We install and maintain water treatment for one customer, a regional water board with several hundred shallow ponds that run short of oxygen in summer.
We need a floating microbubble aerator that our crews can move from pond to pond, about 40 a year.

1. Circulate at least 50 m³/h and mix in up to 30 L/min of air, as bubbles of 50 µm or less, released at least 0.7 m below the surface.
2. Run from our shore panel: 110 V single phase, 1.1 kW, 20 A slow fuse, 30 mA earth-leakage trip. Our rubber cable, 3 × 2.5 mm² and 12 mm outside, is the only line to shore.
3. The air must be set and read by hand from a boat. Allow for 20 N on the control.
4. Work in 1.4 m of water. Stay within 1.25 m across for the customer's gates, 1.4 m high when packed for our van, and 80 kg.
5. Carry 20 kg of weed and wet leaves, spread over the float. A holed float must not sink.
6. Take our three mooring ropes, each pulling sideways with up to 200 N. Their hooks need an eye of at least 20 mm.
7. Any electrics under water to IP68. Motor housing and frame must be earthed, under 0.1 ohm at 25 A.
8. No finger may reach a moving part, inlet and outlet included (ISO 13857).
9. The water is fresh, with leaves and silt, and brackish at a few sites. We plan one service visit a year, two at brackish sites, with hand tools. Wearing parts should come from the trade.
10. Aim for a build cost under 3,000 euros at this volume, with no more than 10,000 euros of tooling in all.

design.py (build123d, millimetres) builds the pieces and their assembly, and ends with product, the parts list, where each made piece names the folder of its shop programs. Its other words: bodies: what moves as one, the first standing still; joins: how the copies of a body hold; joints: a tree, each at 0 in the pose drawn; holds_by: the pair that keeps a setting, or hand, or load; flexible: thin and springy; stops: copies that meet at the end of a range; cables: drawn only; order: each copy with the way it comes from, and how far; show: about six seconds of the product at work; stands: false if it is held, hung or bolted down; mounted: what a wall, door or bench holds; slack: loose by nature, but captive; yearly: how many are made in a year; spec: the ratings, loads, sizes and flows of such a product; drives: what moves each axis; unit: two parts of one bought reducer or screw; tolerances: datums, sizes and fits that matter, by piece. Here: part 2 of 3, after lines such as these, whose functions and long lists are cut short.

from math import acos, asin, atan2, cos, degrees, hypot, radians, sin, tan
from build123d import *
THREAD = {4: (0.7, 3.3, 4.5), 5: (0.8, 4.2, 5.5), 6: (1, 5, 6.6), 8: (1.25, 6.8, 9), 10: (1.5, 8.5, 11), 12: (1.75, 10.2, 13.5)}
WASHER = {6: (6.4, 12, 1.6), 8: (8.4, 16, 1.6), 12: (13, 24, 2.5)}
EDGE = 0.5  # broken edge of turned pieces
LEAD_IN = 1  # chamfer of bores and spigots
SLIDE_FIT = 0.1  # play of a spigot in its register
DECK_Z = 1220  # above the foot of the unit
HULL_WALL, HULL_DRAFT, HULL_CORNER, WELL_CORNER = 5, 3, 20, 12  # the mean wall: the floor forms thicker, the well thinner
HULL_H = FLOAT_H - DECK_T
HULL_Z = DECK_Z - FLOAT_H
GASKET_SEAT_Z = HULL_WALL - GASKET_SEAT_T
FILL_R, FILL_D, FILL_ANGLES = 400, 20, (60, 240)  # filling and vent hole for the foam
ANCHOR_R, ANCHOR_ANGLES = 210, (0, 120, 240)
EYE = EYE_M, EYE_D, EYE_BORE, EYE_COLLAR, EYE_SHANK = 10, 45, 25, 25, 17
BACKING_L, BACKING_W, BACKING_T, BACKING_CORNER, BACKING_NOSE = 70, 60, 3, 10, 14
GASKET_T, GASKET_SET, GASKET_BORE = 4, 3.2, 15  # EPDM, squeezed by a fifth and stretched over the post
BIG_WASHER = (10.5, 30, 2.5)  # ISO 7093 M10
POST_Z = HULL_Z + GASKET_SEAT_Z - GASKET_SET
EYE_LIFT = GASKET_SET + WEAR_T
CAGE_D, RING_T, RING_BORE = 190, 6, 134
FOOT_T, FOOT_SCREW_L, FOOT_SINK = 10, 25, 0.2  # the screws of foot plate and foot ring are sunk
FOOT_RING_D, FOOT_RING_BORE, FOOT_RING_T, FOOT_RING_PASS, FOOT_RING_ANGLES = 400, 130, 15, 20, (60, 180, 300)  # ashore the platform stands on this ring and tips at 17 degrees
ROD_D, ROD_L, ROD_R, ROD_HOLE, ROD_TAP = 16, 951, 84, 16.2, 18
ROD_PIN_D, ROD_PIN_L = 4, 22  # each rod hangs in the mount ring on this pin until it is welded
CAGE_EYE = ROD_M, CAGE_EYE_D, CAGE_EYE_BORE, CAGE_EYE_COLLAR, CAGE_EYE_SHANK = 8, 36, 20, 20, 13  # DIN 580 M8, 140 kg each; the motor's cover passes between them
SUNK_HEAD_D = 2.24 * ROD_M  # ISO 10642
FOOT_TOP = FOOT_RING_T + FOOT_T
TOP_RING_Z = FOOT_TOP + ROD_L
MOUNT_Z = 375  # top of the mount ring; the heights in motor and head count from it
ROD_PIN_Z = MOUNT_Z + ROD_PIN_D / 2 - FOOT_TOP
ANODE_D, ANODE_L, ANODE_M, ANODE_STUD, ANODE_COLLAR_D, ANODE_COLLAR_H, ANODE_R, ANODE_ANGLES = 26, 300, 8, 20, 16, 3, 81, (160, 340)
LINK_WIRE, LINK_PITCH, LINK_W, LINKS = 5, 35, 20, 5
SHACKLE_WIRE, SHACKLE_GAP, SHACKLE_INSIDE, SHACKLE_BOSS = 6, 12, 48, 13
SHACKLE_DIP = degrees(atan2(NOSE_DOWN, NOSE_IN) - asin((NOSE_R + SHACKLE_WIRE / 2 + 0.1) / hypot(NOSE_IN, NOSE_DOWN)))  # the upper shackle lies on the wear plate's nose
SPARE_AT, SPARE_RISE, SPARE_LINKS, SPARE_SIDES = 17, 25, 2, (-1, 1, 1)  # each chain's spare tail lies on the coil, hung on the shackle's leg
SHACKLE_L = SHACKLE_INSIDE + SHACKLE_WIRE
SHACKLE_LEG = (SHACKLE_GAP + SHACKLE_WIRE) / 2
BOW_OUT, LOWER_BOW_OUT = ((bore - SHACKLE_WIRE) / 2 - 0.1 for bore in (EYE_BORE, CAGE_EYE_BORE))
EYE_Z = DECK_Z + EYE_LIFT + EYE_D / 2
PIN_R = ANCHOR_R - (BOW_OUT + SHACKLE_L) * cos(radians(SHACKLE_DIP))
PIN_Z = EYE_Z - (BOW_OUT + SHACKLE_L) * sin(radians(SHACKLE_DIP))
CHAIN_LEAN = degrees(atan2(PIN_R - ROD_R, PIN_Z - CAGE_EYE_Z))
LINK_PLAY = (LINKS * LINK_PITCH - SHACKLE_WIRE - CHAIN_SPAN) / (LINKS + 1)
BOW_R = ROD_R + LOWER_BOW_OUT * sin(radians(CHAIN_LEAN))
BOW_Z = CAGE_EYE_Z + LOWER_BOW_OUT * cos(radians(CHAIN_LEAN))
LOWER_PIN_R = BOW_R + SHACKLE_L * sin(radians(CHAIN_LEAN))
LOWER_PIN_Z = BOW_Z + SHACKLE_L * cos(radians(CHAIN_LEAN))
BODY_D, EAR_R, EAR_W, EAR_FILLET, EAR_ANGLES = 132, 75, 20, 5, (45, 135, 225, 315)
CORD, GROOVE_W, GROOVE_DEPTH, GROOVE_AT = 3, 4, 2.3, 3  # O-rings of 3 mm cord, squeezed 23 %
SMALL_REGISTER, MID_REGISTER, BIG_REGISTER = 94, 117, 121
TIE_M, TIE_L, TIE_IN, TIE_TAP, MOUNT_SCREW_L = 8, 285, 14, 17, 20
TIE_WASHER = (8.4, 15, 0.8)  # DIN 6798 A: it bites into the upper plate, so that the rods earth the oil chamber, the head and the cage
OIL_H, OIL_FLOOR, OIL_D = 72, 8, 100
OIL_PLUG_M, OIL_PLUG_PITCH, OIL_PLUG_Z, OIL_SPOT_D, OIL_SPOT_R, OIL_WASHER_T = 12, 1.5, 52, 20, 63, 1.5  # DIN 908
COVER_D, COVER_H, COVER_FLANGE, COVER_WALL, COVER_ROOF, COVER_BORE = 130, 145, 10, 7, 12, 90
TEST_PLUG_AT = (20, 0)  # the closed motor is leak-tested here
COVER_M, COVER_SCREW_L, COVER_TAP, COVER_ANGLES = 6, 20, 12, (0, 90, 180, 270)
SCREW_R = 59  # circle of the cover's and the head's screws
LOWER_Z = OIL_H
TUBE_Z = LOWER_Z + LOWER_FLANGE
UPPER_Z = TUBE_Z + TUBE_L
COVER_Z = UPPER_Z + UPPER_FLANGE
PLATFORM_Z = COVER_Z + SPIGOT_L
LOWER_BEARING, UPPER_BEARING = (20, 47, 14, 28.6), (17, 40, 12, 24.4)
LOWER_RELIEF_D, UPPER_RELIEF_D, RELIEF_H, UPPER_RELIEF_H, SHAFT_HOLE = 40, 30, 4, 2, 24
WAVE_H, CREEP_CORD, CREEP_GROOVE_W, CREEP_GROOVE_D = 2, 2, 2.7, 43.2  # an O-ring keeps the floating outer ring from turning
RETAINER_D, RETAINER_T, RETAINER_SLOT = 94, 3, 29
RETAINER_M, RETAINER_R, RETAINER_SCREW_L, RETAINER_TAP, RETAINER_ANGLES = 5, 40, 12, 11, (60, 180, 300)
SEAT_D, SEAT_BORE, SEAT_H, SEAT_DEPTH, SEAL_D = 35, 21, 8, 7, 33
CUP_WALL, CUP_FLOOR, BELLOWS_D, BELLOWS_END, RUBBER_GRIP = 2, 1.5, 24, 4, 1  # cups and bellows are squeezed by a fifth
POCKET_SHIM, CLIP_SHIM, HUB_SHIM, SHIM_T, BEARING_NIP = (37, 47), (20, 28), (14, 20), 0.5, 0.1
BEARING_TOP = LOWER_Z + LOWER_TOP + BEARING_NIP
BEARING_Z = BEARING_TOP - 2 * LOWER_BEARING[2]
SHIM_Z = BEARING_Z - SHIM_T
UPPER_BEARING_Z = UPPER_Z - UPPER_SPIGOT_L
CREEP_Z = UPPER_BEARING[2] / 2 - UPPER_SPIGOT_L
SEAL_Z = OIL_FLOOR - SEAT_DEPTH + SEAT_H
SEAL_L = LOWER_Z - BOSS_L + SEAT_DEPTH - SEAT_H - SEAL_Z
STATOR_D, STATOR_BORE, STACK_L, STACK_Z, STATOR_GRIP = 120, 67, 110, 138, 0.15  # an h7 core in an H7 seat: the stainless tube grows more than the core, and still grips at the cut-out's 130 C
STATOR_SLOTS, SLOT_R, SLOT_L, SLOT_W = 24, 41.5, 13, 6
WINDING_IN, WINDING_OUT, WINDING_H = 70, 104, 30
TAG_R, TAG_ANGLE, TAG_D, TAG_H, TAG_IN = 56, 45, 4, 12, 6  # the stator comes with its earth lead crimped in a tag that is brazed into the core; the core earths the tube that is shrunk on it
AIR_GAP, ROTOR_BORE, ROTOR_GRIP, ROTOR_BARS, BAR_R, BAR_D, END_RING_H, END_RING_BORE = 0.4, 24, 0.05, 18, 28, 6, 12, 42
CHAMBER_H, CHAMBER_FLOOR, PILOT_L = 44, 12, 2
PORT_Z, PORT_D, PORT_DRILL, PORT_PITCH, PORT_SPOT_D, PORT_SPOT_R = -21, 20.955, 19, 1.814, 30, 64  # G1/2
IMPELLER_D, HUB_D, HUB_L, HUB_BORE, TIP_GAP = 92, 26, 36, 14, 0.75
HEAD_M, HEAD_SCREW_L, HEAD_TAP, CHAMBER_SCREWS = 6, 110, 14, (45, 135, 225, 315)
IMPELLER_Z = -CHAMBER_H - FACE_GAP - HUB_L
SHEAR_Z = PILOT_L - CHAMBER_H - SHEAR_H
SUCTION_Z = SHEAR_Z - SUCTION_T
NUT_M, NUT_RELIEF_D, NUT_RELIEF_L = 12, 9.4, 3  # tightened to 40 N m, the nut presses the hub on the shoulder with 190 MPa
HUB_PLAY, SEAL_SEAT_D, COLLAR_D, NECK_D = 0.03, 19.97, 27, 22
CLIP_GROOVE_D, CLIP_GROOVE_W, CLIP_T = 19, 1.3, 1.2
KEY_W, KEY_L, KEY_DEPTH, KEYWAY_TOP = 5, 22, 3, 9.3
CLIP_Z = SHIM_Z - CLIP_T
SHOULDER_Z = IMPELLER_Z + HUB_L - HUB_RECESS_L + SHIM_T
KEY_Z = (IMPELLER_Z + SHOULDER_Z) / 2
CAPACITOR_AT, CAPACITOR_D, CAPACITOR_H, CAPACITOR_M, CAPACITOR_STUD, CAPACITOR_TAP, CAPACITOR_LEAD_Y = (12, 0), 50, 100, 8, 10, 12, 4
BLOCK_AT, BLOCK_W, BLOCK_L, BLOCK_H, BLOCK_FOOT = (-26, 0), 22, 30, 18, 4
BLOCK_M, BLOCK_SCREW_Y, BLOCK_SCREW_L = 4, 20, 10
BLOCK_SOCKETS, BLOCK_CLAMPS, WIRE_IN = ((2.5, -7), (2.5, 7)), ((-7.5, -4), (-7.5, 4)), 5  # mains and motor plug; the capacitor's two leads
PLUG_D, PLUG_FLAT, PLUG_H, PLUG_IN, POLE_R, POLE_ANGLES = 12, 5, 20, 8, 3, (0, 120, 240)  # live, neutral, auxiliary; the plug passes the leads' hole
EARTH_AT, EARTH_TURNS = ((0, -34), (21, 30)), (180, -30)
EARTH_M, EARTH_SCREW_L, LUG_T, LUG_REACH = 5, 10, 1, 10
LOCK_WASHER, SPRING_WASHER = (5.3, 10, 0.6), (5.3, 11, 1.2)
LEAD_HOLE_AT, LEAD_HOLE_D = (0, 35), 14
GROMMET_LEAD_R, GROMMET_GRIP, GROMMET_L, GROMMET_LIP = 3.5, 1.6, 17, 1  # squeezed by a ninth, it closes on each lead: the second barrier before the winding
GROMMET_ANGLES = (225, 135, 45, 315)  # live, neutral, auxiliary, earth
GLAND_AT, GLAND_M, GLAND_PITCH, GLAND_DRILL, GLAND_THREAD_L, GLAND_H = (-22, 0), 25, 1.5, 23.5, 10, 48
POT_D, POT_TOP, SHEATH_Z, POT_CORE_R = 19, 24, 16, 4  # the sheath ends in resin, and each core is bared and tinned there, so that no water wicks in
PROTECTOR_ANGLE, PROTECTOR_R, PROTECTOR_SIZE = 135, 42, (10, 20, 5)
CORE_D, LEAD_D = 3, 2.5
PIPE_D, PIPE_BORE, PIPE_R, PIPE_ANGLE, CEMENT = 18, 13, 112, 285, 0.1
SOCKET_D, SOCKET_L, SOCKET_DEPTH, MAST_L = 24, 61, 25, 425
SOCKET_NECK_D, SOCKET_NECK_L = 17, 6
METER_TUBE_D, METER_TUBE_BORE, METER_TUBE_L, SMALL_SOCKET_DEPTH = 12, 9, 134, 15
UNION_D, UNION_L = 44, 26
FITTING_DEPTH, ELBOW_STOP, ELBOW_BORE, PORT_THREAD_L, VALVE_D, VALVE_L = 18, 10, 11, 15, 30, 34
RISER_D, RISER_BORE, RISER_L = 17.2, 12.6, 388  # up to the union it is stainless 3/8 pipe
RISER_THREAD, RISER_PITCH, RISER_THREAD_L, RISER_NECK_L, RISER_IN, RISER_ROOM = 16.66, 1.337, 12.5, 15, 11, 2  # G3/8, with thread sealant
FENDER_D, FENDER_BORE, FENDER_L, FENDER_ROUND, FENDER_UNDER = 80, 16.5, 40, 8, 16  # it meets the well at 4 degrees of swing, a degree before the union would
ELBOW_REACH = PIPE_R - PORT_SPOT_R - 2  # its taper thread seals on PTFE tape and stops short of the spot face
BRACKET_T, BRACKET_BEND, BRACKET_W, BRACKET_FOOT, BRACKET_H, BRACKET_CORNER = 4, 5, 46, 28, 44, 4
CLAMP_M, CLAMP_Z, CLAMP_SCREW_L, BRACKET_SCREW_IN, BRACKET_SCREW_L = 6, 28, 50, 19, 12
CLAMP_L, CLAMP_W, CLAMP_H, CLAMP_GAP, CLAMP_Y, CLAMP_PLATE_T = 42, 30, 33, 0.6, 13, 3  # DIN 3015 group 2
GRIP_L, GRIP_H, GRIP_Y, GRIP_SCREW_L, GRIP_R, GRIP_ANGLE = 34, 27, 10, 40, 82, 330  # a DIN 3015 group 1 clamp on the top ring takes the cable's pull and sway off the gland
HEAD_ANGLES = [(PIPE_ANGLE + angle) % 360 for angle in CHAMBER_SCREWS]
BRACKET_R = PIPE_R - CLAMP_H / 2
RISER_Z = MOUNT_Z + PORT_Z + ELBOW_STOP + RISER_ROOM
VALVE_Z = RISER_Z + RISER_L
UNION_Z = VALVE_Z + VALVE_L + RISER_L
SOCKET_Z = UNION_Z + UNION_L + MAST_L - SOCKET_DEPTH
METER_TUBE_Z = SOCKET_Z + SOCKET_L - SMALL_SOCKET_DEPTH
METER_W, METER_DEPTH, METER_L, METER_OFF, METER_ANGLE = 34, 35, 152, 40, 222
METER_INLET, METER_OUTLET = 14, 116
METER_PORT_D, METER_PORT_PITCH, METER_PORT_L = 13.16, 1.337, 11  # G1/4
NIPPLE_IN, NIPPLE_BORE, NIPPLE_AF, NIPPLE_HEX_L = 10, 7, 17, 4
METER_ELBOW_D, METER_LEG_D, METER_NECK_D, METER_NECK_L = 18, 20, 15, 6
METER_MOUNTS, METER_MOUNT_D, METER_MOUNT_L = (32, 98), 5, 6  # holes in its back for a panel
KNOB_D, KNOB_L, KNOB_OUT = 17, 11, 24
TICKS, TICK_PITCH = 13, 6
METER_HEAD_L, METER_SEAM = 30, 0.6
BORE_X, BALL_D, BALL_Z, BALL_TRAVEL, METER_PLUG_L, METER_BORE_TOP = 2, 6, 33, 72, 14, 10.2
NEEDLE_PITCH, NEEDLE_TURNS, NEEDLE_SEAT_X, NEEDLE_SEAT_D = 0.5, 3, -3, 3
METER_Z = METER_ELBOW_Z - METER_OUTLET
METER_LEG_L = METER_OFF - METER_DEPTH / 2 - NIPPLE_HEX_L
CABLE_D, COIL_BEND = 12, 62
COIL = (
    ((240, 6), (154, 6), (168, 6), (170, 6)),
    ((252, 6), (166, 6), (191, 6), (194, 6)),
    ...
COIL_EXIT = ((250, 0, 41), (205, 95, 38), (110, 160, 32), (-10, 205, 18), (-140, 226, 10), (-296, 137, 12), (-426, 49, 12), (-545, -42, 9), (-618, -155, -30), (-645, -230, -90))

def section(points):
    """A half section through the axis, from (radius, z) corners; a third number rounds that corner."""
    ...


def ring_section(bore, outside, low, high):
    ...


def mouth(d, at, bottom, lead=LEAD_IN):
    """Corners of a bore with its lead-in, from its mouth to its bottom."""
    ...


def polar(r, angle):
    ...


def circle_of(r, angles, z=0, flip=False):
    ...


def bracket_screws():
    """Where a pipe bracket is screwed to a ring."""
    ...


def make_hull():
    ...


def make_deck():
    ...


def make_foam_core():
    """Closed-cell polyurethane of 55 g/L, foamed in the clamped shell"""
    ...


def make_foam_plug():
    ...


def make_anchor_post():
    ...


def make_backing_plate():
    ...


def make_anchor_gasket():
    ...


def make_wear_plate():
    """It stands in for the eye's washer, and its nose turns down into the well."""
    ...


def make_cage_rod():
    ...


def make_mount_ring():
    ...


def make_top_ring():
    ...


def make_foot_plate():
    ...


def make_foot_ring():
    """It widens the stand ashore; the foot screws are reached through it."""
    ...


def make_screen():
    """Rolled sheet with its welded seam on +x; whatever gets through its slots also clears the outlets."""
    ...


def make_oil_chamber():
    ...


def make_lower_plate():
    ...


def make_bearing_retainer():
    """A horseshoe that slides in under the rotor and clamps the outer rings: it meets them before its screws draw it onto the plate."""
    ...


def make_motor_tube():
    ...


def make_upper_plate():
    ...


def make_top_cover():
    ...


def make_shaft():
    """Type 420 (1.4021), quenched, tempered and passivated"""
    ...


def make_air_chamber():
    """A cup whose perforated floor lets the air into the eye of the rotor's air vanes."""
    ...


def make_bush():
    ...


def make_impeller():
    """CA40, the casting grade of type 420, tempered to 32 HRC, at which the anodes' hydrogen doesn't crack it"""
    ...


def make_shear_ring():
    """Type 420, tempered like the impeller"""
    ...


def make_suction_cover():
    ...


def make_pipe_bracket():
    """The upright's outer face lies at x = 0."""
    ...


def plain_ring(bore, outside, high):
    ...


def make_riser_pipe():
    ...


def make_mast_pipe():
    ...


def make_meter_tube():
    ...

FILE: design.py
def make_top_socket():
    r, stop, shoulder = SOCKET_D / 2, SOCKET_L - SMALL_SOCKET_DEPTH, SOCKET_L - SOCKET_NECK_L
    with BuildPart() as socket:
        revolve(section([*mouth(PIPE_D + CEMENT, 0, SOCKET_DEPTH, EDGE), (METER_TUBE_BORE / 2, SOCKET_DEPTH), (METER_TUBE_BORE / 2, stop), *mouth(METER_TUBE_D + CEMENT, SOCKET_L, stop, EDGE)[::-1],
                         (SOCKET_NECK_D / 2, SOCKET_L), (SOCKET_NECK_D / 2, shoulder), (r - LEAD_IN, shoulder), (r, shoulder - LEAD_IN), (r, EDGE), (r - EDGE, 0)]), Axis.Z)
    return socket.part


# ---------------------------------------------------------------- bought parts

def hexagon(across, z):
    with BuildSketch(Plane.XY.offset(z)) as sketch:
        RegularPolygon(across / 2, 6, major_radius=False)
    return sketch.sketch


def shank(d, length):
    return section([(0, 0), (d / 2, 0), (d / 2, 0.6 - length), (d / 2 - 0.6, -length), (0, -length)])


def make_cap_screw(d, length):
    head, key = {4: (7, 3), 5: (8.5, 4), 6: (10, 5), 8: (13, 6)}[d]
    with BuildPart() as screw:
        revolve(section([(0, 0), (head / 2, 0), (head / 2, 0.9 * d), (head / 2 - 0.1 * d, d), (0, d)]), Axis.Z)
        revolve(shank(d, length), Axis.Z)
        extrude(hexagon(key, d), -0.55 * d, mode=Mode.SUBTRACT)
    return screw.part


def make_foot_screw():
    with BuildPart() as screw:
        revolve(section([(0, 0), (SUNK_HEAD_D / 2, 0), (0, -SUNK_HEAD_D / 2)]), Axis.Z)
        revolve(shank(ROD_M, FOOT_SCREW_L), Axis.Z)
        extrude(hexagon(5, 0), -3.5, mode=Mode.SUBTRACT)
    return screw.part


def make_rod_pin():
    with BuildPart() as pin:
        with BuildSketch(Plane.YZ):
            Circle(ROD_PIN_D / 2)
            Circle(ROD_PIN_D / 2 - 0.8, mode=Mode.SUBTRACT)
            Rectangle(0.4, ROD_PIN_D, align=(Align.CENTER, Align.MIN), mode=Mode.SUBTRACT)
        extrude(amount=ROD_PIN_L / 2, both=True)
    return pin.part


def make_anode():
    r, collar, top = ANODE_D / 2, ANODE_COLLAR_D / 2, ANODE_COLLAR_H + ANODE_L
    with BuildPart() as anode:
        revolve(section([(0, 0), (collar, 0), (collar, ANODE_COLLAR_H), (r, ANODE_COLLAR_H, 1), (r, top, 2), (0, top)]), Axis.Z)
        revolve(shank(ANODE_M, ANODE_STUD), Axis.Z)
    return anode.part


def make_locknut(d):
    across, high, total = {6: (10, 5.2, 7), 8: (13, 6.8, 9.2), 12: (18, 10.8, 14.4)}[d]
    with BuildPart() as nut:
        extrude(hexagon(across, 0), high)
        revolve(section([(0, high), (0.47 * across, high), (0.4 * across, total), (0, total)]), Axis.Z)
        Hole(d / 2)
    return nut.part


def o_ring_bore(d):
    return d - 5


def make_o_ring(bore, cord):
    with BuildPart() as ring:
        Torus((bore + cord) / 2, cord / 2)
    return ring.part


def make_inner_ring(size):
    return plain_ring(size[0], size[3], size[2])


def make_outer_ring(size):
    return plain_ring(size[3] + 0.6, size[1], size[2])


def make_shim(size):
    return plain_ring(size[0] + SLIDE_FIT, size[1] - SLIDE_FIT, SHIM_T)


def make_circlip():
    with BuildPart() as clip:
        with BuildSketch():
            with Locations((-0.6, 0)):
                Circle(CLIP_GROOVE_D / 2 + 2)
            with Locations((11.3, -3.2), (11.3, 3.2)):
                Circle(2.2)
                Circle(1, mode=Mode.SUBTRACT)
            Circle(CLIP_GROOVE_D / 2, mode=Mode.SUBTRACT)
            Rectangle(CLIP_GROOVE_D, 2.4, align=(Align.MIN, Align.CENTER), mode=Mode.SUBTRACT)
        extrude(amount=CLIP_T)
    return clip.part


def make_key():
    with BuildPart() as key:
        with BuildSketch(Plane.YZ):
            SlotOverall(KEY_L, KEY_W, rotation=90)
        extrude(amount=KEY_W)
    return key.part


def make_seal_cup():
    r, bore = (SEAT_D + RUBBER_GRIP) / 2, SEAT_D / 2 - CUP_WALL
    with BuildPart() as cup:
        revolve(section([(SHAFT_HOLE / 2, 0), (r - LEAD_IN, 0), (r, LEAD_IN), (r, SEAT_DEPTH), (bore, SEAT_DEPTH), (bore, CUP_FLOOR), (SHAFT_HOLE / 2, CUP_FLOOR)]), Axis.Z)
    return cup.part


def make_seal_seat():
    with BuildPart() as seat:
        revolve(ring_section(SEAT_BORE, SEAT_D - 2 * CUP_WALL, CUP_FLOOR, SEAT_H), Axis.Z)
    return seat.part


def make_seal_bellows():
    with BuildPart() as bellows:
        revolve(ring_section(SEAL_SEAT_D - RUBBER_GRIP, BELLOWS_D, BELLOWS_END, SEAL_L - BELLOWS_END), Axis.Z)
    return bellows.part


def make_seal_head():
    r = SEAL_D / 2
    with BuildPart() as head:
        half = [(BELLOWS_D / 2, BELLOWS_END), (SEAT_BORE / 2, BELLOWS_END), (SEAT_BORE / 2, 0), (14, 0), (14, 2), (r, 2), (r, 7), (13, 7)]
        revolve(section([*half, *[(x, SEAL_L - z) for x, z in half[::-1]]]), Axis.Z)
        with Locations(*[(0, 0, SEAL_L / 2 + k * 4) for k in (-1.5, -0.5, 0.5, 1.5)]):
            Torus(14, 1.3)
    return head.part


def stator_slots():
    with BuildSketch() as slots:
        with PolarLocations(SLOT_R, STATOR_SLOTS):
            SlotOverall(SLOT_L, SLOT_W)
    return slots.sketch


def make_stator_core():
    with BuildPart() as core:
        revolve(ring_section(STATOR_BORE, STATOR_D, 0, STACK_L), Axis.Z)
        extrude(stator_slots(), STACK_L, mode=Mode.SUBTRACT)
        with Locations((*polar(TAG_R, TAG_ANGLE), STACK_L)):
            Hole(TAG_D / 2, TAG_IN)
    return core.part


def make_stator_earth_tag():
    with BuildPart() as tag:
        revolve(ring_section(0, TAG_D, -TAG_IN, TAG_H), Axis.Z)
        with Locations((0, 0, TAG_H)):
            Hole(LEAD_D / 2 + 0.1, WIRE_IN)
    return tag.part


def make_stator_winding():
    inside, outside = WINDING_IN / 2 - 0.5, WINDING_OUT / 2
    with BuildPart() as winding:
        extrude(stator_slots(), STACK_L)
        for root, tip in ((0, -WINDING_H), (STACK_L, STACK_L + WINDING_H)):
            revolve(section([(inside, root), (outside, root, 3), (outside, tip, 6), (inside + 1, tip, 3)]), Axis.Z)
    return winding.part


def rotor_bars():
    with BuildSketch() as bars:
        with PolarLocations(BAR_R, ROTOR_BARS):
            Circle(BAR_D / 2)
    return bars.sketch


def make_rotor_core():
    with BuildPart() as core:
        revolve(ring_section(ROTOR_BORE, STATOR_BORE - 2 * AIR_GAP, 0, STACK_L), Axis.Z)
        extrude(rotor_bars(), STACK_L, mode=Mode.SUBTRACT)
    return core.part


def make_rotor_cage():
    with BuildPart() as cage:
        extrude(rotor_bars(), STACK_L)
        for low in (-END_RING_H, STACK_L):
            revolve(ring_section(END_RING_BORE, STATOR_BORE - 3, low, low + END_RING_H), Axis.Z)
    return cage.part


def make_protector():
    with BuildPart() as protector:
        with BuildSketch():
            RectangleRounded(*PROTECTOR_SIZE[:2], 2)
        extrude(amount=PROTECTOR_SIZE[2])
    return protector.part


def make_capacitor():
    with BuildPart() as capacitor:
        revolve(section([(0, 0), (CAPACITOR_D / 2, 0, 2), (CAPACITOR_D / 2, CAPACITOR_H, 2), (0, CAPACITOR_H)]), Axis.Z)
        revolve(shank(CAPACITOR_M, CAPACITOR_STUD), Axis.Z)
        with Locations(*[(0, y, CAPACITOR_H) for y in (-CAPACITOR_LEAD_Y, CAPACITOR_LEAD_Y)]):
            Hole(LEAD_D / 2 + 0.1, WIRE_IN)
    return capacitor.part


def plug_outline(play):
    """Round, with a flat as its key."""
    with BuildSketch() as outline:
        Circle(PLUG_D / 2 + play)
        with Locations((-PLUG_FLAT - play, 0)):
            Rectangle(PLUG_D, PLUG_D, align=(Align.MAX, Align.CENTER), mode=Mode.SUBTRACT)
    return outline.sketch


def make_lead_plug():
    with BuildPart() as plug:
        extrude(plug_outline(0), PLUG_H)
        with Locations(*circle_of(POLE_R, POLE_ANGLES, PLUG_H)):
            Hole(CORE_D / 2 + 0.1, WIRE_IN)
    return plug.part


def make_terminal_block():
    with BuildPart() as block:
        with BuildSketch():
            SlotCenterToCenter(2 * BLOCK_SCREW_Y, 10, rotation=90)
        extrude(amount=BLOCK_FOOT)
        Box(BLOCK_W, BLOCK_L, BLOCK_H, align=(Align.CENTER, Align.CENTER, Align.MIN))
        with Locations((0, -BLOCK_SCREW_Y), (0, BLOCK_SCREW_Y)):
            Hole(THREAD[BLOCK_M][2] / 2)
        with BuildSketch(Plane.XY.offset(BLOCK_H)):
            with Locations(*BLOCK_SOCKETS):
                add(plug_outline(SLIDE_FIT / 2))
        extrude(amount=-PLUG_IN, mode=Mode.SUBTRACT)
        with Locations(*[(*xy, BLOCK_H) for xy in BLOCK_CLAMPS]):
            Hole(CORE_D / 2 + 0.1, WIRE_IN)
    return block.part


def make_earth_lug():
    with BuildPart() as lug:
        with BuildSketch():
            SlotCenterPoint((LUG_REACH / 2, 0), (LUG_REACH, 0), 9)
        extrude(amount=LUG_T)
        Hole(THREAD[EARTH_M][2] / 2)
        with Locations((LUG_REACH, 0, 0)):
            Cylinder(2.5, 10, align=(Align.CENTER, Align.CENTER, Align.MIN))
        with Locations((LUG_REACH, 0, 10)):
            Hole(CORE_D / 2 + 0.1, 6)
    return lug.part


def make_lead_grommet():
    r = (LEAD_HOLE_D + GROMMET_GRIP) / 2
    with BuildPart() as grommet:
        revolve(section([(0, -GROMMET_L), (r - 1.5 * LEAD_IN, -GROMMET_L), (r, 3 * LEAD_IN - GROMMET_L), (r, 0), (r + GROMMET_LIP, 0), (r + GROMMET_LIP, GROMMET_LIP), (0, GROMMET_LIP)]), Axis.Z)
        with Locations(*circle_of(GROMMET_LEAD_R, GROMMET_ANGLES)):
            Hole(LEAD_D / 2)
    return grommet.part


def make_gland():
    with BuildPart() as gland:
        revolve(shank(GLAND_M, GLAND_THREAD_L), Axis.Z)
        extrude(hexagon(30, 0), 6)
        revolve(section([(0, 6), (GLAND_M / 2, 6), (GLAND_M / 2, GLAND_H, 5), (0, GLAND_H)]), Axis.Z)
        extrude(hexagon(27, GLAND_H - 20), 12)
        Hole(CABLE_D / 2)
        revolve(ring_section(0, POT_D, -GLAND_THREAD_L, POT_TOP), Axis.Z, mode=Mode.SUBTRACT)
    return gland.part


def make_gland_potting():
    with BuildPart() as potting:
        revolve(ring_section(0, POT_D, -GLAND_THREAD_L, POT_TOP), Axis.Z)
        revolve(ring_section(0, CABLE_D, SHEATH_Z, POT_TOP), Axis.Z, mode=Mode.SUBTRACT)
        with Locations(*circle_of(POT_CORE_R, POLE_ANGLES)):
            Hole(CORE_D / 2)
    return potting.part


def make_oil_plug():
    with BuildPart() as plug:
        revolve(ring_section(0, 17, 0, 3), Axis.Z)
        revolve(shank(OIL_PLUG_M, 12), Axis.Z)
        extrude(hexagon(6, 3), -7, mode=Mode.SUBTRACT)
    return plug.part


def make_eye_bolt(m, outside, bore, collar, length):
    with BuildPart() as bolt:
        revolve(section([(0, -length), (m / 2 - 1, -length), (m / 2, 1 - length), (m / 2, 0), (collar / 2, 0), (collar / 2, 0.4 * m), (0.6 * m, 0.8 * m), (0, 0.8 * m)]), Axis.Z)
        with Locations((0, 0, outside / 2)):
            Torus((outside + bore) / 4, (outside - bore) / 4, rotation=(90, 0, 0))
    return bolt.part


def make_chain_link():
    with BuildPart() as link:
        with BuildSketch(Plane.XZ, mode=Mode.PRIVATE) as line:
            SlotOverall(LINK_PITCH + LINK_WIRE, LINK_W - LINK_WIRE, rotation=90)
        path = line.sketch.wire()
        with BuildSketch(Plane(path @ 0, z_dir=path % 0)):
            Circle(LINK_WIRE / 2)
        sweep(path=path)
    return link.part


def make_shackle():
    """The origin lies in the crown of the bow."""
    end = SHACKLE_L - SHACKLE_WIRE / 2
    with BuildPart() as shackle:
        with BuildLine(Plane.YZ) as path:
            Line((-SHACKLE_LEG, end), (-SHACKLE_LEG, SHACKLE_LEG))
            ThreePointArc((-SHACKLE_LEG, SHACKLE_LEG), (0, 0), (SHACKLE_LEG, SHACKLE_LEG))
            Line((SHACKLE_LEG, SHACKLE_LEG), (SHACKLE_LEG, end))
        with BuildSketch(Plane.XY.offset(end)):
            with Locations((0, -SHACKLE_LEG)):
                Circle(SHACKLE_WIRE / 2)
        sweep(path=path.wire())
        with Locations(*[Pos(0, y, SHACKLE_L) * Rot(90, 0, 0) for y in (-SHACKLE_LEG, SHACKLE_LEG)]):
            Cylinder(SHACKLE_BOSS / 2, SHACKLE_WIRE + 0.4)
        with Locations(Pos(0, SHACKLE_LEG, SHACKLE_L) * Rot(90, 0, 0)):
            Hole(SHACKLE_WIRE / 2 + 0.1, SHACKLE_WIRE)
        with Locations(Pos(0, -SHACKLE_LEG, SHACKLE_L) * Rot(90, 0, 0)):
            Hole(SHACKLE_WIRE / 2, SHACKLE_WIRE)
    return shackle.part


SHACKLE_HALF = SHACKLE_LEG + SHACKLE_WIRE / 2 + 0.2


def make_shackle_pin():
    with BuildPart() as pin:
        revolve(shank(SHACKLE_WIRE, 2 * SHACKLE_HALF), Axis.Z)
        revolve(ring_section(0, 9, 0, 2), Axis.Z)
        with Locations(Pos(0, 0, 5.5) * Rot(90, 0, 0)):
            Cylinder(4.5, 3)
            Hole(1.2, 2)
    return pin.part


def clamp_block(length, screw_y, low, high, seat=0):
    with BuildPart() as block:
        with BuildSketch(Plane.YZ.offset(low)):
            RectangleRounded(length, CLAMP_W, 5)
            with Locations((-screw_y, 0), (screw_y, 0)):
                Circle(THREAD[CLAMP_M][2] / 2, mode=Mode.SUBTRACT)
        extrude(amount=high - low)
        if seat:
            Hole(seat / 2)
    return block.part


def make_clamp_half():
    return clamp_block(CLAMP_L, CLAMP_Y, CLAMP_GAP / 2, CLAMP_H / 2, RISER_D)


def make_clamp_plate():
    return clamp_block(CLAMP_L, CLAMP_Y, CLAMP_H / 2, CLAMP_H / 2 + CLAMP_PLATE_T)


def make_cable_clamp_half():
    return clamp_block(GRIP_L, GRIP_Y, 0, GRIP_H / 2, CABLE_D)


def make_cable_clamp_plate():
    return clamp_block(GRIP_L, GRIP_Y, GRIP_H / 2, GRIP_H / 2 + CLAMP_PLATE_T)


def make_fender():
    r, bore = FENDER_D / 2, FENDER_BORE / 2
    with BuildPart() as fender:
        revolve(section([(bore, 0), (r, 0, FENDER_ROUND), (r, FENDER_L, FENDER_ROUND), (bore, FENDER_L)]), Axis.Z)
    return fender.part


def make_tie_rod():
    with BuildPart() as rod:
        revolve(shank(TIE_M, TIE_L), Axis.Z)
    return rod.part


def make_air_elbow():
    """A threaded socket that opens upward, and a male thread toward -x."""
    leg, r, top = Plane.YZ.offset(-ELBOW_REACH), SOCKET_D / 2, ELBOW_STOP + RISER_ROOM + RISER_IN
    bore = ELBOW_BORE / 2
    with BuildPart() as part:
        revolve(section([(0, 1 - r), (r, 1 - r, 4), (r, top), (0, top)]), Axis.Z)
        with BuildSketch(leg):
            Circle(r - 1)
        extrude(amount=ELBOW_REACH)
        with BuildSketch(leg):
            RegularPolygon(r, 6, major_radius=False)
        extrude(amount=ELBOW_REACH / 4)
        with BuildSketch(leg):
            Circle(PORT_D / 2)
        extrude(amount=-PORT_THREAD_L)
        with BuildSketch(leg.offset(-PORT_THREAD_L)):
            Circle(bore)
        extrude(amount=ELBOW_REACH + PORT_THREAD_L, mode=Mode.SUBTRACT)
        revolve(section([(0, -bore - 1), (bore + 1, -bore - 1), (bore + 1, ELBOW_STOP), *mouth(RISER_THREAD, top, ELBOW_STOP, EDGE)[::-1], (0, top)]), Axis.Z, mode=Mode.SUBTRACT)
    return part.part


def make_meter_elbow():
    """A cement socket that opens downward, and a threaded leg toward +x."""
    r, bore, end = METER_ELBOW_D / 2, METER_TUBE_BORE / 2, -ELBOW_STOP - SMALL_SOCKET_DEPTH
    with BuildPart() as part:
        revolve(section([(0, r), (r, r, 4), (r, end), (METER_NECK_D / 2, end), (METER_NECK_D / 2, end - METER_NECK_L), (0, end - METER_NECK_L)]), Axis.Z)
        with BuildSketch(Plane.YZ):
            Circle(r - 1)
        extrude(amount=METER_LEG_L)
        with BuildSketch(Plane.YZ.offset(METER_LEG_L)):
            Circle(METER_LEG_D / 2)
        extrude(amount=-METER_PORT_L - 2)
        with Locations(Pos(METER_LEG_L, 0, 0) * Rot(0, 90, 0)):
            Hole(METER_PORT_D / 2, METER_PORT_L)
            Hole(NIPPLE_BORE / 2, METER_LEG_L)
        revolve(section([(0, bore), (bore, bore), (bore, -ELBOW_STOP), *mouth(METER_TUBE_D + CEMENT, end - METER_NECK_L, -ELBOW_STOP, EDGE)[::-1], (0, end - METER_NECK_L)]), Axis.Z, mode=Mode.SUBTRACT)
    return part.part


def make_meter_nipple():
    r, top = METER_PORT_D / 2, NIPPLE_HEX_L + NIPPLE_IN
    with BuildPart() as nipple:
        revolve(section([(0, -NIPPLE_IN), (r - LEAD_IN, -NIPPLE_IN), (r, LEAD_IN - NIPPLE_IN), (r, top - LEAD_IN), (r - LEAD_IN, top), (0, top)]), Axis.Z)
        extrude(hexagon(NIPPLE_AF, 0), NIPPLE_HEX_L)
        Hole(NIPPLE_BORE / 2)
    return nipple.part


def inline_fitting(outside, length, upper_socket, flutes=0):
    """A G3/8 socket for the riser that ends at z = 0, a body, and the socket for the pipe that starts at its length."""
    r, top = SOCKET_D / 2, upper_socket[0][1]
    with BuildPart() as fitting:
        revolve(section([*mouth(RISER_THREAD, -RISER_IN, RISER_ROOM, EDGE), (PIPE_BORE / 2, RISER_ROOM), (PIPE_BORE / 2, upper_socket[-1][1]), *upper_socket[::-1],
                         (r, top), (r, top - 6), (outside / 2, top - 6, 2), (outside / 2, 0, 2), (r, 0), (r, -RISER_IN)]), Axis.Z)
        extrude(hexagon(SOCKET_D + 1, 1 - RISER_IN), RISER_IN - 3)
        revolve(ring_section(0, RISER_THREAD, EDGE - RISER_IN, 0), Axis.Z, mode=Mode.SUBTRACT)
        if flutes:
            with PolarLocations(outside / 2 + 1, flutes):
                Hole(2.5)
    return fitting.part


def make_check_valve():
    return inline_fitting(VALVE_D, VALVE_L, mouth(RISER_THREAD, VALVE_L + RISER_IN, VALVE_L - RISER_ROOM, EDGE))


def make_union():
    return inline_fitting(UNION_D, UNION_L, mouth(PIPE_D + CEMENT, UNION_L + FITTING_DEPTH, UNION_L, EDGE), 12)


NEEDLE_LIFT = NEEDLE_TURNS * NEEDLE_PITCH
ALONG_X = Pos(0, 0, METER_INLET) * Rot(0, 90, 0)


def make_meter_body():
    """The knob's face is +x; the air enters at the rear of the foot and leaves at the rear just below the head."""
    front, top_of_bore = METER_DEPTH / 2, METER_L - METER_PLUG_L
    with BuildPart() as body:
        with BuildSketch():
            RectangleRounded(METER_DEPTH, METER_W, 2)
        extrude(amount=METER_L)
        with BuildSketch(Plane.YZ.offset(front)):
            with Locations((0, METER_INLET)):
                RegularPolygon(6.5, 6, major_radius=False)
        extrude(amount=4)
        with Locations(ALONG_X):
            add(valve_room(), mode=Mode.SUBTRACT)
        with Locations((BORE_X, 0, 0)):
            add(meter_bore(top_of_bore), mode=Mode.SUBTRACT)
        with BuildSketch(Plane.YZ.offset(-front)):
            with Locations((0, METER_OUTLET)):
                Circle(METER_PORT_D / 2)
        extrude(amount=METER_PORT_L, mode=Mode.SUBTRACT)
        with BuildSketch(Plane.YZ.offset(-front)):
            with Locations((0, METER_OUTLET)):
                Circle(3)
        extrude(amount=front + BORE_X, mode=Mode.SUBTRACT)
        with Locations(*[Pos(-front, 0, z) * Rot(0, -90, 0) for z in METER_MOUNTS]):
            Hole(METER_MOUNT_D / 2, METER_MOUNT_L)
        with BuildSketch(Plane.YZ.offset(front)):
            for k in range(TICKS):
                with Locations((0, BALL_Z + k * TICK_PITCH)):
                    Rectangle(10 if k % 4 else 18, 0.6)
        extrude(amount=-0.4, mode=Mode.SUBTRACT)
        with BuildSketch(Plane.XY.offset(METER_L - METER_HEAD_L)):
            Rectangle(2 * METER_DEPTH, 2 * METER_W)
            RectangleRounded(METER_DEPTH - 2 * METER_SEAM, METER_W - 2 * METER_SEAM, 2, mode=Mode.SUBTRACT)
        extrude(amount=METER_SEAM, mode=Mode.SUBTRACT)
    return body.part


def valve_room():
    """Inlet port, seat, thread and stem bore along the needle's axis."""
    back, front, stop = -METER_DEPTH / 2, METER_DEPTH / 2, 14 + NEEDLE_LIFT
    with BuildPart() as room:
        revolve(section([(0, back), (METER_PORT_D / 2, back), (METER_PORT_D / 2, back + METER_PORT_L), (NEEDLE_SEAT_D / 2, back + METER_PORT_L), (NEEDLE_SEAT_D / 2, NEEDLE_SEAT_X), (4, NEEDLE_SEAT_X),
                         (4, stop), (2.55, stop), (2.55, front + 4), (0, front + 4)]), Axis.Z)
    return room.part


def meter_bore(top):
    """The ball's seat, the tapered bore and the plug's thread."""
    seat = BALL_Z - (BALL_D ** 2 / 4 - 4) ** 0.5
    with BuildPart() as bore:
        revolve(section([(0, METER_INLET), (2, METER_INLET), (2, seat), (BALL_D / 2 + 0.1, seat), (METER_BORE_TOP / 2, top), (6, top), (6, METER_L), (0, METER_L)]), Axis.Z)
    return bore.part


def make_meter_needle():
    shut = NEEDLE_SEAT_X + NEEDLE_LIFT
    with BuildPart() as needle:
        revolve(section([(0, shut - 2), (0.5, shut - 2), (NEEDLE_SEAT_D / 2 + 0.5, shut + 1), (2, 8), (4, 8), (4, 14), (2.5, 14), (2.5, KNOB_OUT), (KNOB_D / 2, KNOB_OUT), (KNOB_D / 2, KNOB_OUT + KNOB_L, 2), (0, KNOB_OUT + KNOB_L)]), Axis.Z)
        with PolarLocations(KNOB_D / 2 + 0.4, 12):
            Hole(1)
    return needle.part


def make_meter_ball():
    with BuildPart() as ball:
        Sphere(BALL_D / 2)
    return ball.part


def make_meter_plug():
    """Its pin stops the ball below the outlet."""
    stop = BALL_Z + BALL_TRAVEL + BALL_D / 2 - METER_L
    with BuildPart() as plug:
        revolve(section([(0, stop), (1, stop), (1, -METER_PLUG_L), (6, -METER_PLUG_L), (6, 0), (8, 0), (8, 3, 1), (0, 3)]), Axis.Z)
        extrude(hexagon(5, 3), -5, mode=Mode.SUBTRACT)
    return plug.part


# ---------------------------------------------------------------- places

def at(z):
    """On the motor's axis, z above the mount ring."""
    return Pos(0, 0, MOUNT_Z + z)


def round_motor(r, angles, z, flip=False):
    return circle_of(r, angles, MOUNT_Z + z, flip)


def anchors(z, flip=False, r=ANCHOR_R):
    return [Rot(0, 0, a) * Pos(r, 0, z) * Rot(180 if flip else 0, 0, 0) for a in ANCHOR_ANGLES]


def on_pipe(z, r=PIPE_R):
    return Rot(0, 0, PIPE_ANGLE) * Pos(r, 0, z)


def groove_z(root, way):
    return root + way * (GROOVE_AT + GROOVE_W / 2)


FLIP = Rot(180, 0, 0)
RING_TOPS = (MOUNT_Z, TOP_RING_Z + RING_T)
UPPER_SHACKLES = [place * Rot(0, -90 - SHACKLE_DIP, 0) * Pos(0, 0, BOW_OUT) for place in anchors(EYE_Z)]

LOWER_SHACKLES = [place * Rot(0, CHAIN_LEAN, 0) for place in anchors(BOW_Z, r=BOW_R)]
PIN_IN_SHACKLE = Pos(0, SHACKLE_HALF, SHACKLE_L) * Rot(-90, 0, 0)
LINK_PLACES = [place * Rot(0, CHAIN_LEAN, 0) * Pos(0, 0, SHACKLE_WIRE / 2 + LINK_PITCH / 2 - (k + 1) * (LINK_PITCH - LINK_PLAY)) * Rot(0, 0, 90 * (k % 2))
               for place in anchors(PIN_Z, r=PIN_R) for k in range(LINKS)]
SPARE_PLACES = [place * Pos(0, side * SHACKLE_LEG, SPARE_AT) * Rot(0, 0, -side * SPARE_RISE) * Rot(-90 * side, 0, 0) * Pos(0, 0, (k + 1) * (LINK_PITCH - LINK_PLAY) - (SHACKLE_WIRE + LINK_PITCH) / 2) * Rot(0, 0, 90 * (k % 2))
                for place, side in zip(UPPER_SHACKLES, SPARE_SIDES) for k in range(SPARE_LINKS)]
METER = Pos(*polar(PIPE_R, PIPE_ANGLE), METER_Z) * Rot(0, 0, METER_ANGLE) * Pos(METER_OFF, 0, 0)
OIL_PORT = at(OIL_PLUG_Z) * Pos(0, OIL_SPOT_R, 0) * Rot(-90, 0, 0)
CROWN = at(COVER_Z + COVER_H)
TEST_PORT = CROWN * Pos(*TEST_PLUG_AT)
GLAND = CROWN * Pos(*GLAND_AT) * Rot(0, 0, -30)
BLOCK = at(PLATFORM_Z) * Pos(*BLOCK_AT)
PLUGS = [BLOCK * Pos(*xy, BLOCK_H - PLUG_IN) for xy in BLOCK_SOCKETS]
EARTHS = [at(PLATFORM_Z) * Pos(*xy) * Rot(0, 0, turn) for xy, turn in zip(EARTH_AT, EARTH_TURNS)]
LUGS = [place * Pos(0, 0, LOCK_WASHER[2]) for place in EARTHS]
TAG = at(STACK_Z + STACK_L) * Rot(0, 0, TAG_ANGLE) * Pos(TAG_R, 0, 0)
SEATS = (at(SEAL_Z - SEAT_H), at(SEAL_Z + SEAL_L + SEAT_H) * FLIP)
WINDING_TOP = STACK_Z + STACK_L + WINDING_H
PROTECTOR = at(WINDING_TOP) * Rot(0, 0, PROTECTOR_ANGLE) * Pos(PROTECTOR_R, 0, 0)
CLAMPS = [on_pipe(z + CLAMP_Z) for z in RING_TOPS]
GRIP = Rot(0, 0, GRIP_ANGLE) * Pos(GRIP_R, 0, RING_TOPS[1] + GRIP_H / 2) * Rot(0, -90, 0)

if __name__ == "__main__":
    eye_bolt, cage_eye, link, shackle, shackle_pin = make_eye_bolt(*EYE), make_eye_bolt(*CAGE_EYE), make_chain_link(), make_shackle(), make_shackle_pin()
    post, backing, gasket, foam_plug, big_washer = make_anchor_post(), make_backing_plate(), make_anchor_gasket(), make_foam_plug(), plain_ring(*BIG_WASHER)
    rod, riser, bracket, clamp_half, clamp_plate = make_cage_rod(), make_riser_pipe(), make_pipe_bracket(), make_clamp_half(), make_clamp_plate()
    washer = {d: plain_ring(*size) for d, size in WASHER.items()}
    o_ring = {d: make_o_ring(o_ring_bore(d), CORD) for d in (SMALL_REGISTER, MID_REGISTER, BIG_REGISTER)}
    inner_ring, outer_ring, seat, cup = make_inner_ring(LOWER_BEARING), make_outer_ring(LOWER_BEARING), make_seal_seat(), make_seal_cup()
    foot_screw, mount_screw = make_foot_screw(), make_cap_screw(TIE_M, MOUNT_SCREW_L)
    clamp_screw, head_screw, cover_screw = make_cap_screw(CLAMP_M, CLAMP_SCREW_L), make_cap_screw(HEAD_M, HEAD_SCREW_L), make_cap_screw(COVER_M, COVER_SCREW_L)
    retainer_screw, block_screw, bracket_screw = make_cap_screw(RETAINER_M, RETAINER_SCREW_L), make_cap_screw(BLOCK_M, BLOCK_SCREW_L), make_cap_screw(CLAMP_M, BRACKET_SCREW_L)
    tie_rod, tie_nut, clamp_nut = make_tie_rod(), make_locknut(TIE_M), make_locknut(CLAMP_M)
    wear_plate, rod_pin, anode, lead_plug, plug, plug_seal = make_wear_plate(), make_rod_pin(), make_anode(), make_lead_plug(), make_oil_plug(), plain_ring(OIL_PLUG_M + 0.2, 18, OIL_WASHER_T)
    grip_half, grip_screw, tie_washer = make_cable_clamp_half(), make_cap_screw(CLAMP_M, GRIP_SCREW_L), plain_ring(*TIE_WASHER)
    lock_washer, lug, spring_washer, earth_screw = plain_ring(*LOCK_WASHER), make_earth_lug(), plain_ring(*SPRING_WASHER), make_cap_screw(EARTH_M, EARTH_SCREW_L)
    assembly = Compound(children=[
        Pos(0, 0, HULL_Z) * make_hull(),  # Hull-1
        Pos(0, 0, DECK_Z) * make_deck(),  # Deck-1
        Pos(0, 0, HULL_Z) * make_foam_core(),  # Foam core-1
        *[place * foam_plug for place in circle_of(FILL_R, FILL_ANGLES, HULL_Z)],  # Foam plug
        *[place * post for place in anchors(POST_Z)],  # Anchor post
        *[place * backing for place in anchors(HULL_Z + HULL_WALL) + anchors(HULL_Z + HULL_H - BACKING_T)],  # Backing plate
        *[place * gasket for place in anchors(DECK_Z) + anchors(HULL_Z + GASKET_SEAT_Z, flip=True)],  # Anchor gasket
        *[place * big_washer for place in anchors(POST_Z, flip=True)],  # Anchor washer
        *[place * wear_plate for place in anchors(DECK_Z + GASKET_SET)],  # Wear plate
        *[place * eye_bolt for place in anchors(DECK_Z + EYE_LIFT) + anchors(POST_Z - BIG_WASHER[2], flip=True)],  # Eye bolt
        *[place * cage_eye for place in anchors(TOP_RING_Z + RING_T, r=ROD_R)],  # Cage eye
        *[place * shackle for place in UPPER_SHACKLES + LOWER_SHACKLES],  # Chain shackle
        *[place * PIN_IN_SHACKLE * shackle_pin for place in UPPER_SHACKLES + LOWER_SHACKLES],  # Shackle pin
        *[place * link for place in LINK_PLACES + SPARE_PLACES],  # Chain link
        at(-RING_T) * make_mount_ring(),  # Mount ring-1
        *[place * rod for place in anchors(FOOT_TOP, r=ROD_R)],  # Cage rod
        *[place * rod_pin for place in anchors(FOOT_TOP + ROD_PIN_Z, r=ROD_R)],  # Rod pin
        Pos(0, 0, TOP_RING_Z) * make_top_ring(),  # Top ring-1
        Pos(0, 0, FOOT_RING_T) * make_foot_plate(),  # Foot plate-1
        Pos(0, 0, 0) * make_foot_ring(),  # Foot ring-1
        *[place * foot_screw for place in circle_of(ROD_R, FOOT_RING_ANGLES, FOOT_SINK, True)],  # Ring screw
        Pos(0, 0, FOOT_TOP) * make_screen(),  # Screen-1
        *[place * foot_screw for place in anchors(FOOT_RING_T + FOOT_SINK, True, ROD_R)],  # Foot screw
        *[place * anode for place in round_motor(ANODE_R, ANODE_ANGLES, 0)],  # Anode
        *[place * tie_nut for place in round_motor(ANODE_R, ANODE_ANGLES, -RING_T, True)],  # Anode nut
        at(0) * make_oil_chamber(),  # Oil chamber-1
        OIL_PORT * plug_seal,  # Oil plug seal-1
        OIL_PORT * Pos(0, 0, OIL_WASHER_T) * plug,  # Oil plug-1
        at(LOWER_Z) * make_lower_plate(),  # Lower bearing plate-1
        at(BEARING_TOP) * make_bearing_retainer(),  # Bearing retainer-1
        *[place * retainer_screw for place in round_motor(RETAINER_R, RETAINER_ANGLES, BEARING_TOP + RETAINER_T)],  # Retainer screw
        at(TUBE_Z) * make_motor_tube(),  # Motor tube-1
        at(STACK_Z) * make_stator_core(),  # Stator core-1
        at(STACK_Z) * make_stator_winding(),  # Stator winding-1
        TAG * make_stator_earth_tag(),  # Stator earth tag-1
        PROTECTOR * make_protector(),  # Thermal protector-1
        at(UPPER_Z) * make_upper_plate(),  # Upper bearing plate-1
        *[place * tie_washer for place in round_motor(EAR_R, EAR_ANGLES, COVER_Z)],  # Tie washer
        *[place * washer[TIE_M] for place in round_motor(EAR_R, EAR_ANGLES, -RING_T, True)],  # Washer M8
        *[place * tie_rod for place in round_motor(EAR_R, EAR_ANGLES, OIL_H - TIE_IN + TIE_L)],  # Tie rod
        *[place * tie_nut for place in round_motor(EAR_R, EAR_ANGLES, COVER_Z + TIE_WASHER[2])],  # Tie nut
        *[place * mount_screw for place in round_motor(EAR_R, EAR_ANGLES, -RING_T - WASHER[TIE_M][2], True)],  # Mount screw
        at(COVER_Z) * make_top_cover(),  # Top cover-1
        *[place * cover_screw for place in round_motor(SCREW_R, COVER_ANGLES, COVER_Z + COVER_FLANGE)],  # Cover screw
        TEST_PORT * plug_seal,  # Test plug seal-1
        TEST_PORT * Pos(0, 0, OIL_WASHER_T) * plug,  # Test plug-1
        GLAND * make_gland(),  # Cable gland-1
        GLAND * make_gland_potting(),  # Gland potting-1
        *[GRIP * Rot(0, 0, turn) * grip_half for turn in (180, 0)],  # Cable clamp half
        GRIP * make_cable_clamp_plate(),  # Cable clamp plate-1
        *[GRIP * Pos(GRIP_H / 2 + CLAMP_PLATE_T, y, 0) * Rot(0, 90, 0) * grip_screw for y in (-GRIP_Y, GRIP_Y)],  # Cable clamp screw
        at(PLATFORM_Z) * Pos(*CAPACITOR_AT) * make_capacitor(),  # Capacitor-1
        BLOCK * make_terminal_block(),  # Terminal block-1
        *[place * lead_plug for place in PLUGS],  # Lead plug
        *[at(PLATFORM_Z + BLOCK_FOOT) * Pos(BLOCK_AT[0], y) * block_screw for y in (-BLOCK_SCREW_Y, BLOCK_SCREW_Y)],  # Block screw
        *[place * lock_washer for place in EARTHS],  # Earth washer
        *[place * lug for place in LUGS],  # Earth lug
        *[place * Pos(0, 0, LUG_T) * spring_washer for place in LUGS],  # Earth spring washer
        *[place * Pos(0, 0, LUG_T + SPRING_WASHER[2]) * earth_screw for place in LUGS],  # Earth screw
        at(PLATFORM_Z) * Pos(*LEAD_HOLE_AT) * make_lead_grommet(),  # Lead grommet-1
        *[at(z) * o_ring[SMALL_REGISTER] for z in (groove_z(0, -1), groove_z(COVER_Z, 1))],  # Small O-ring
        *[at(z) * o_ring[MID_REGISTER] for z in (groove_z(LOWER_Z, -1), groove_z(UPPER_Z, -1))],  # Middle O-ring
        at(groove_z(TUBE_Z, 1)) * o_ring[BIG_REGISTER],  # Big O-ring-1
        at(UPPER_Z + CREEP_Z) * make_o_ring(UPPER_BEARING[1] - 1, CREEP_CORD),  # Bearing O-ring-1
        at(0) * make_shaft(),  # Shaft-1
        at(STACK_Z) * make_rotor_core(),  # Rotor core-1
        at(STACK_Z) * make_rotor_cage(),  # Rotor cage-1
        *[at(BEARING_Z + k * LOWER_BEARING[2]) * inner_ring for k in (1, 0)],  # Lower bearing inner ring
        *[at(BEARING_Z + k * LOWER_BEARING[2]) * outer_ring for k in (1, 0)],  # Lower bearing outer ring
        at(UPPER_BEARING_Z) * make_inner_ring(UPPER_BEARING),  # Upper bearing inner ring-1
        at(UPPER_BEARING_Z) * make_outer_ring(UPPER_BEARING),  # Upper bearing outer ring-1
        at(UPPER_BEARING_Z + UPPER_BEARING[2]) * plain_ring(33, UPPER_BEARING[1] - 0.8, WAVE_H),  # Wave spring-1
        at(SHIM_Z) * make_shim(POCKET_SHIM),  # Pocket shim-1
        at(SHIM_Z) * make_shim(CLIP_SHIM),  # Circlip shim-1
        at(CLIP_Z) * make_circlip(),  # Circlip-1
        *[place * cup for place in SEATS],  # Seal cup
        *[place * seat for place in SEATS],  # Seal seat
        at(SEAL_Z) * make_seal_bellows(),  # Seal bellows-1
        at(SEAL_Z) * make_seal_head(),  # Seal head-1
        at(0) * Rot(0, 0, PIPE_ANGLE) * make_air_chamber(),  # Air chamber-1
        at(CHAMBER_FLOOR - CHAMBER_H) * make_bush(),  # Bush-1
        at(KEY_Z) * Pos(HUB_BORE / 2 - KEY_DEPTH, 0, 0) * make_key(),  # Key-1
        at(SHOULDER_Z - SHIM_T) * make_shim(HUB_SHIM),  # Impeller shim-1
        at(IMPELLER_Z) * make_impeller(),  # Impeller-1
        at(IMPELLER_Z) * FLIP * washer[NUT_M],  # Washer M12-1
        at(IMPELLER_Z - WASHER[NUT_M][2]) * FLIP * make_locknut(NUT_M),  # Impeller nut-1
        at(SHEAR_Z) * make_shear_ring(),  # Shear ring-1
        at(SUCTION_Z) * make_suction_cover(),  # Suction cover-1
        *[place * head_screw for place in round_motor(SCREW_R, HEAD_ANGLES, SUCTION_Z, True)],  # Head screw
        on_pipe(MOUNT_Z + PORT_Z) * make_air_elbow(),  # Air elbow-1
        *[on_pipe(z) * riser for z in (RISER_Z, VALVE_Z + VALVE_L)],  # Riser pipe
        on_pipe(VALVE_Z) * make_check_valve(),  # Check valve-1
        on_pipe(UNION_Z - FENDER_UNDER - FENDER_L) * make_fender(),  # Fender-1
        on_pipe(UNION_Z) * make_union(),  # Union-1
        *[on_pipe(z, BRACKET_R) * bracket for z in RING_TOPS],  # Pipe bracket
        *[Pos(*xy, z + BRACKET_T) * washer[CLAMP_M] for z in RING_TOPS for xy in bracket_screws()],  # Washer M6
        *[Pos(*xy, z + BRACKET_T + WASHER[CLAMP_M][2]) * bracket_screw for z in RING_TOPS for xy in bracket_screws()],  # Bracket screw
        *[place * Rot(0, 0, turn) * clamp_half for turn in (180, 0) for place in CLAMPS],  # Clamp half
        *[place * clamp_plate for place in CLAMPS],  # Clamp plate
        *[place * Pos(CLAMP_H / 2 + CLAMP_PLATE_T, y, 0) * Rot(0, 90, 0) * clamp_screw for place in CLAMPS for y in (-CLAMP_Y, CLAMP_Y)],  # Clamp screw
        *[place * Pos(-CLAMP_H / 2 - BRACKET_T, y, 0) * Rot(0, -90, 0) * clamp_nut for place in CLAMPS for y in (-CLAMP_Y, CLAMP_Y)],  # Clamp nut
        on_pipe(UNION_Z + UNION_L) * make_mast_pipe(),  # Mast pipe-1
        on_pipe(SOCKET_Z) * make_top_socket(),  # Top socket-1
        on_pipe(METER_TUBE_Z) * make_meter_tube(),  # Meter tube-1
        METER * Pos(-METER_OFF, 0, METER_OUTLET) * make_meter_elbow(),  # Meter elbow-1
        METER * Pos(METER_LEG_L - METER_OFF, 0, METER_OUTLET) * Rot(0, 90, 0) * make_meter_nipple(),  # Meter nipple-1
        METER * make_meter_body(),  # Meter body-1
        METER * Pos(BORE_X, 0, METER_L) * make_meter_plug(),  # Meter plug-1
        METER * ALONG_X * make_meter_needle(),  # Meter needle-1
        METER * Pos(BORE_X, 0, BALL_Z) * make_meter_ball(),  # Meter ball-1
    ])


# ---------------------------------------------------------------- product

def copies(name, *numbers):
    return [f"{name}-{n}" for n in numbers]


def spot(place, *local):
    return [round(v, 3) for v in (place * Pos(*local)).position]


def way_of(place, *local):
    return [round(a - b, 4) for a, b in zip((place * Pos(*local)).position, place.position)]


def thread(male, d, pitch, start, end):
    return {"male": male, "d": d, "pitch": pitch, "from": list(start), "to": list(end)}


def riser_socket(end, way):
    """The thread that takes a riser's end; it opens that way along z."""
    return thread(False, RISER_THREAD, RISER_PITCH, (0, 0, end + way * RISER_IN), (0, 0, end - way * RISER_ROOM))


def put(names, way=None, travel=40, **more):
    step = {"put": [names] if isinstance(names, str) else names, **more}
    return {**step, "from": list(way), "travel": travel} if way else step


def chain_links(k):
    return copies("Chain link", *range(k * LINKS + 1, (k + 1) * LINKS + 1))


def spare_links(k):
    first = len(LINK_PLACES) + k * SPARE_LINKS + 1
    return copies("Chain link", *range(first, first + SPARE_LINKS))


def swung(angle, **others):
    """The joints' values when the unit sways along x: the chains and the cage move as a four-bar linkage."""
    right, left = Vector(PIN_R, PIN_Z), Vector(-PIN_R / 2, PIN_Z)
    right_foot, left_foot = Vector(LOWER_PIN_R, LOWER_PIN_Z), Vector(-LOWER_PIN_R / 2, LOWER_PIN_Z)
    foot = right + (right_foot - right).rotate(Axis.Z, -angle)
    chain, cage, across = left_foot - left, left_foot - right_foot, left - foot
    opening = degrees(acos((cage.length ** 2 + across.length ** 2 - chain.length ** 2) / (2 * cage.length * across.length)))
    other = foot + across.normalized().rotate(Axis.Z, opening) * cage.length
    left_angle, lean = (chain.get_signed_angle(other - left), cage.get_signed_angle(other - foot))
    return {"right chain.turn": angle, "cage.turn": round(lean - angle, 2), "rear chain.turn": round(left_angle, 2), "front chain.turn": round(left_angle, 2), **others}


def coil_side(angle, start, side, end):
    """Points of one side of a turn: the anchor, the end of its bend, the middle of the side, and the start of the next bend."""
    points = [([*polar(start[0], angle), start[1]], angle), None, ([*polar(side[0], angle + 60), side[1]], angle + 60), None]
    for k, (reach, high), corner in ((1, start, angle), (3, end, angle + 120)):
        a, b = reach - COIL_BEND, side[0] - COIL_BEND
        centre, hub = Vector(polar(a, corner)), Vector(polar((b * b - a * a) / max(2 * b - a, 1), angle + 60))
        out = (centre - hub).normalized()
        points[k] = ([*tuple(centre + out * COIL_BEND)[:2], (3 * high + side[1]) / 4], degrees(atan2(out.Y, out.X)))
    return [["float", [x, y, DECK_Z + z], [*polar(1, a + 90), 0]] for (x, y, z), a in points]


def power_cable():
    """From the gland through the clamp on the top ring, with slack up the well, round the anchors, over the rim and into the water, where it runs on to the shore panel."""
    outward = way_of(GRIP, 0, 0, -1)
    points = [["unit", spot(GLAND, 0, 0, SHEATH_Z), UP], ["unit", spot(GLAND, 0, 0, GLAND_H + 5), UP], *[["unit", spot(GRIP, 0, 0, z), outward] for z in (CLAMP_W / 2 + 3, -CLAMP_W / 2 - 3)],
              ["unit", [132, -90, TOP_RING_Z + 85], [-0.15, -0.2, 1]], ["float", [102, -110, DECK_Z - 62], [-0.1, -0.05, 1]], ["float", [135, -100, DECK_Z + 2], [0.9, 0.2, 0.35]]]
    for turn, following in zip(COIL, [t[0] for t in COIL[1:]] + [COIL_EXIT[0][::2]]):
        for k, angle in enumerate(ANCHOR_ANGLES):
            points += coil_side(angle, turn[0], turn[k + 1], following if k == 2 else turn[0])
    run = [Vector(points[-1][1]), *[Vector(x, y, DECK_Z + z) for x, y, z in COIL_EXIT]]
    points += [["float", list(b), list(((c - b).normalized() + (b - a).normalized()).normalized())] for a, b, c in zip(run, run[1:], run[2:])]
    return points + [["float", list(run[-1]), list((run[-1] - run[-2]).normalized())]]


def wire(d, colour, *points):
    return {"d": d, "finish": f"{colour} plastic", "through": [["unit", list(p), list(way)] for p, way in points]}


def pole(plug, k):
    """Where a wire ends in the mains plug (0) or the motor plug (1): pole 0 is live, 1 neutral, 2 auxiliary."""
    return spot(PLUGS[plug], *polar(POLE_R, POLE_ANGLES[k]), PLUG_H - WIRE_IN + 1)


def above(point, height):
    return point[0], point[1], point[2] + height


def potted(k):
    """A core's way from the sheath through the resin."""
    return [(spot(GLAND, *polar(POT_CORE_R, POLE_ANGLES[k]), z), DOWN) for z in (SHEATH_Z, -COVER_ROOF - 2)]


def service_loop(x):
    """A turn of slack beside the capacitor, which lets the cover be lifted and the plug be pulled."""
    corners = ((0, -13, 90, DOWN), (0, 0, 66, (0, 1, 0)), (1, 13, 79, UP), (2, 13, 95, UP), (3.5, 0, 108, (0, -1, 0)), (3.5, -13, 95, DOWN), (3.5, -13, 62, DOWN))
    return [((x - aside, y, PLATFORM + z), way) for aside, y, z, way in corners]
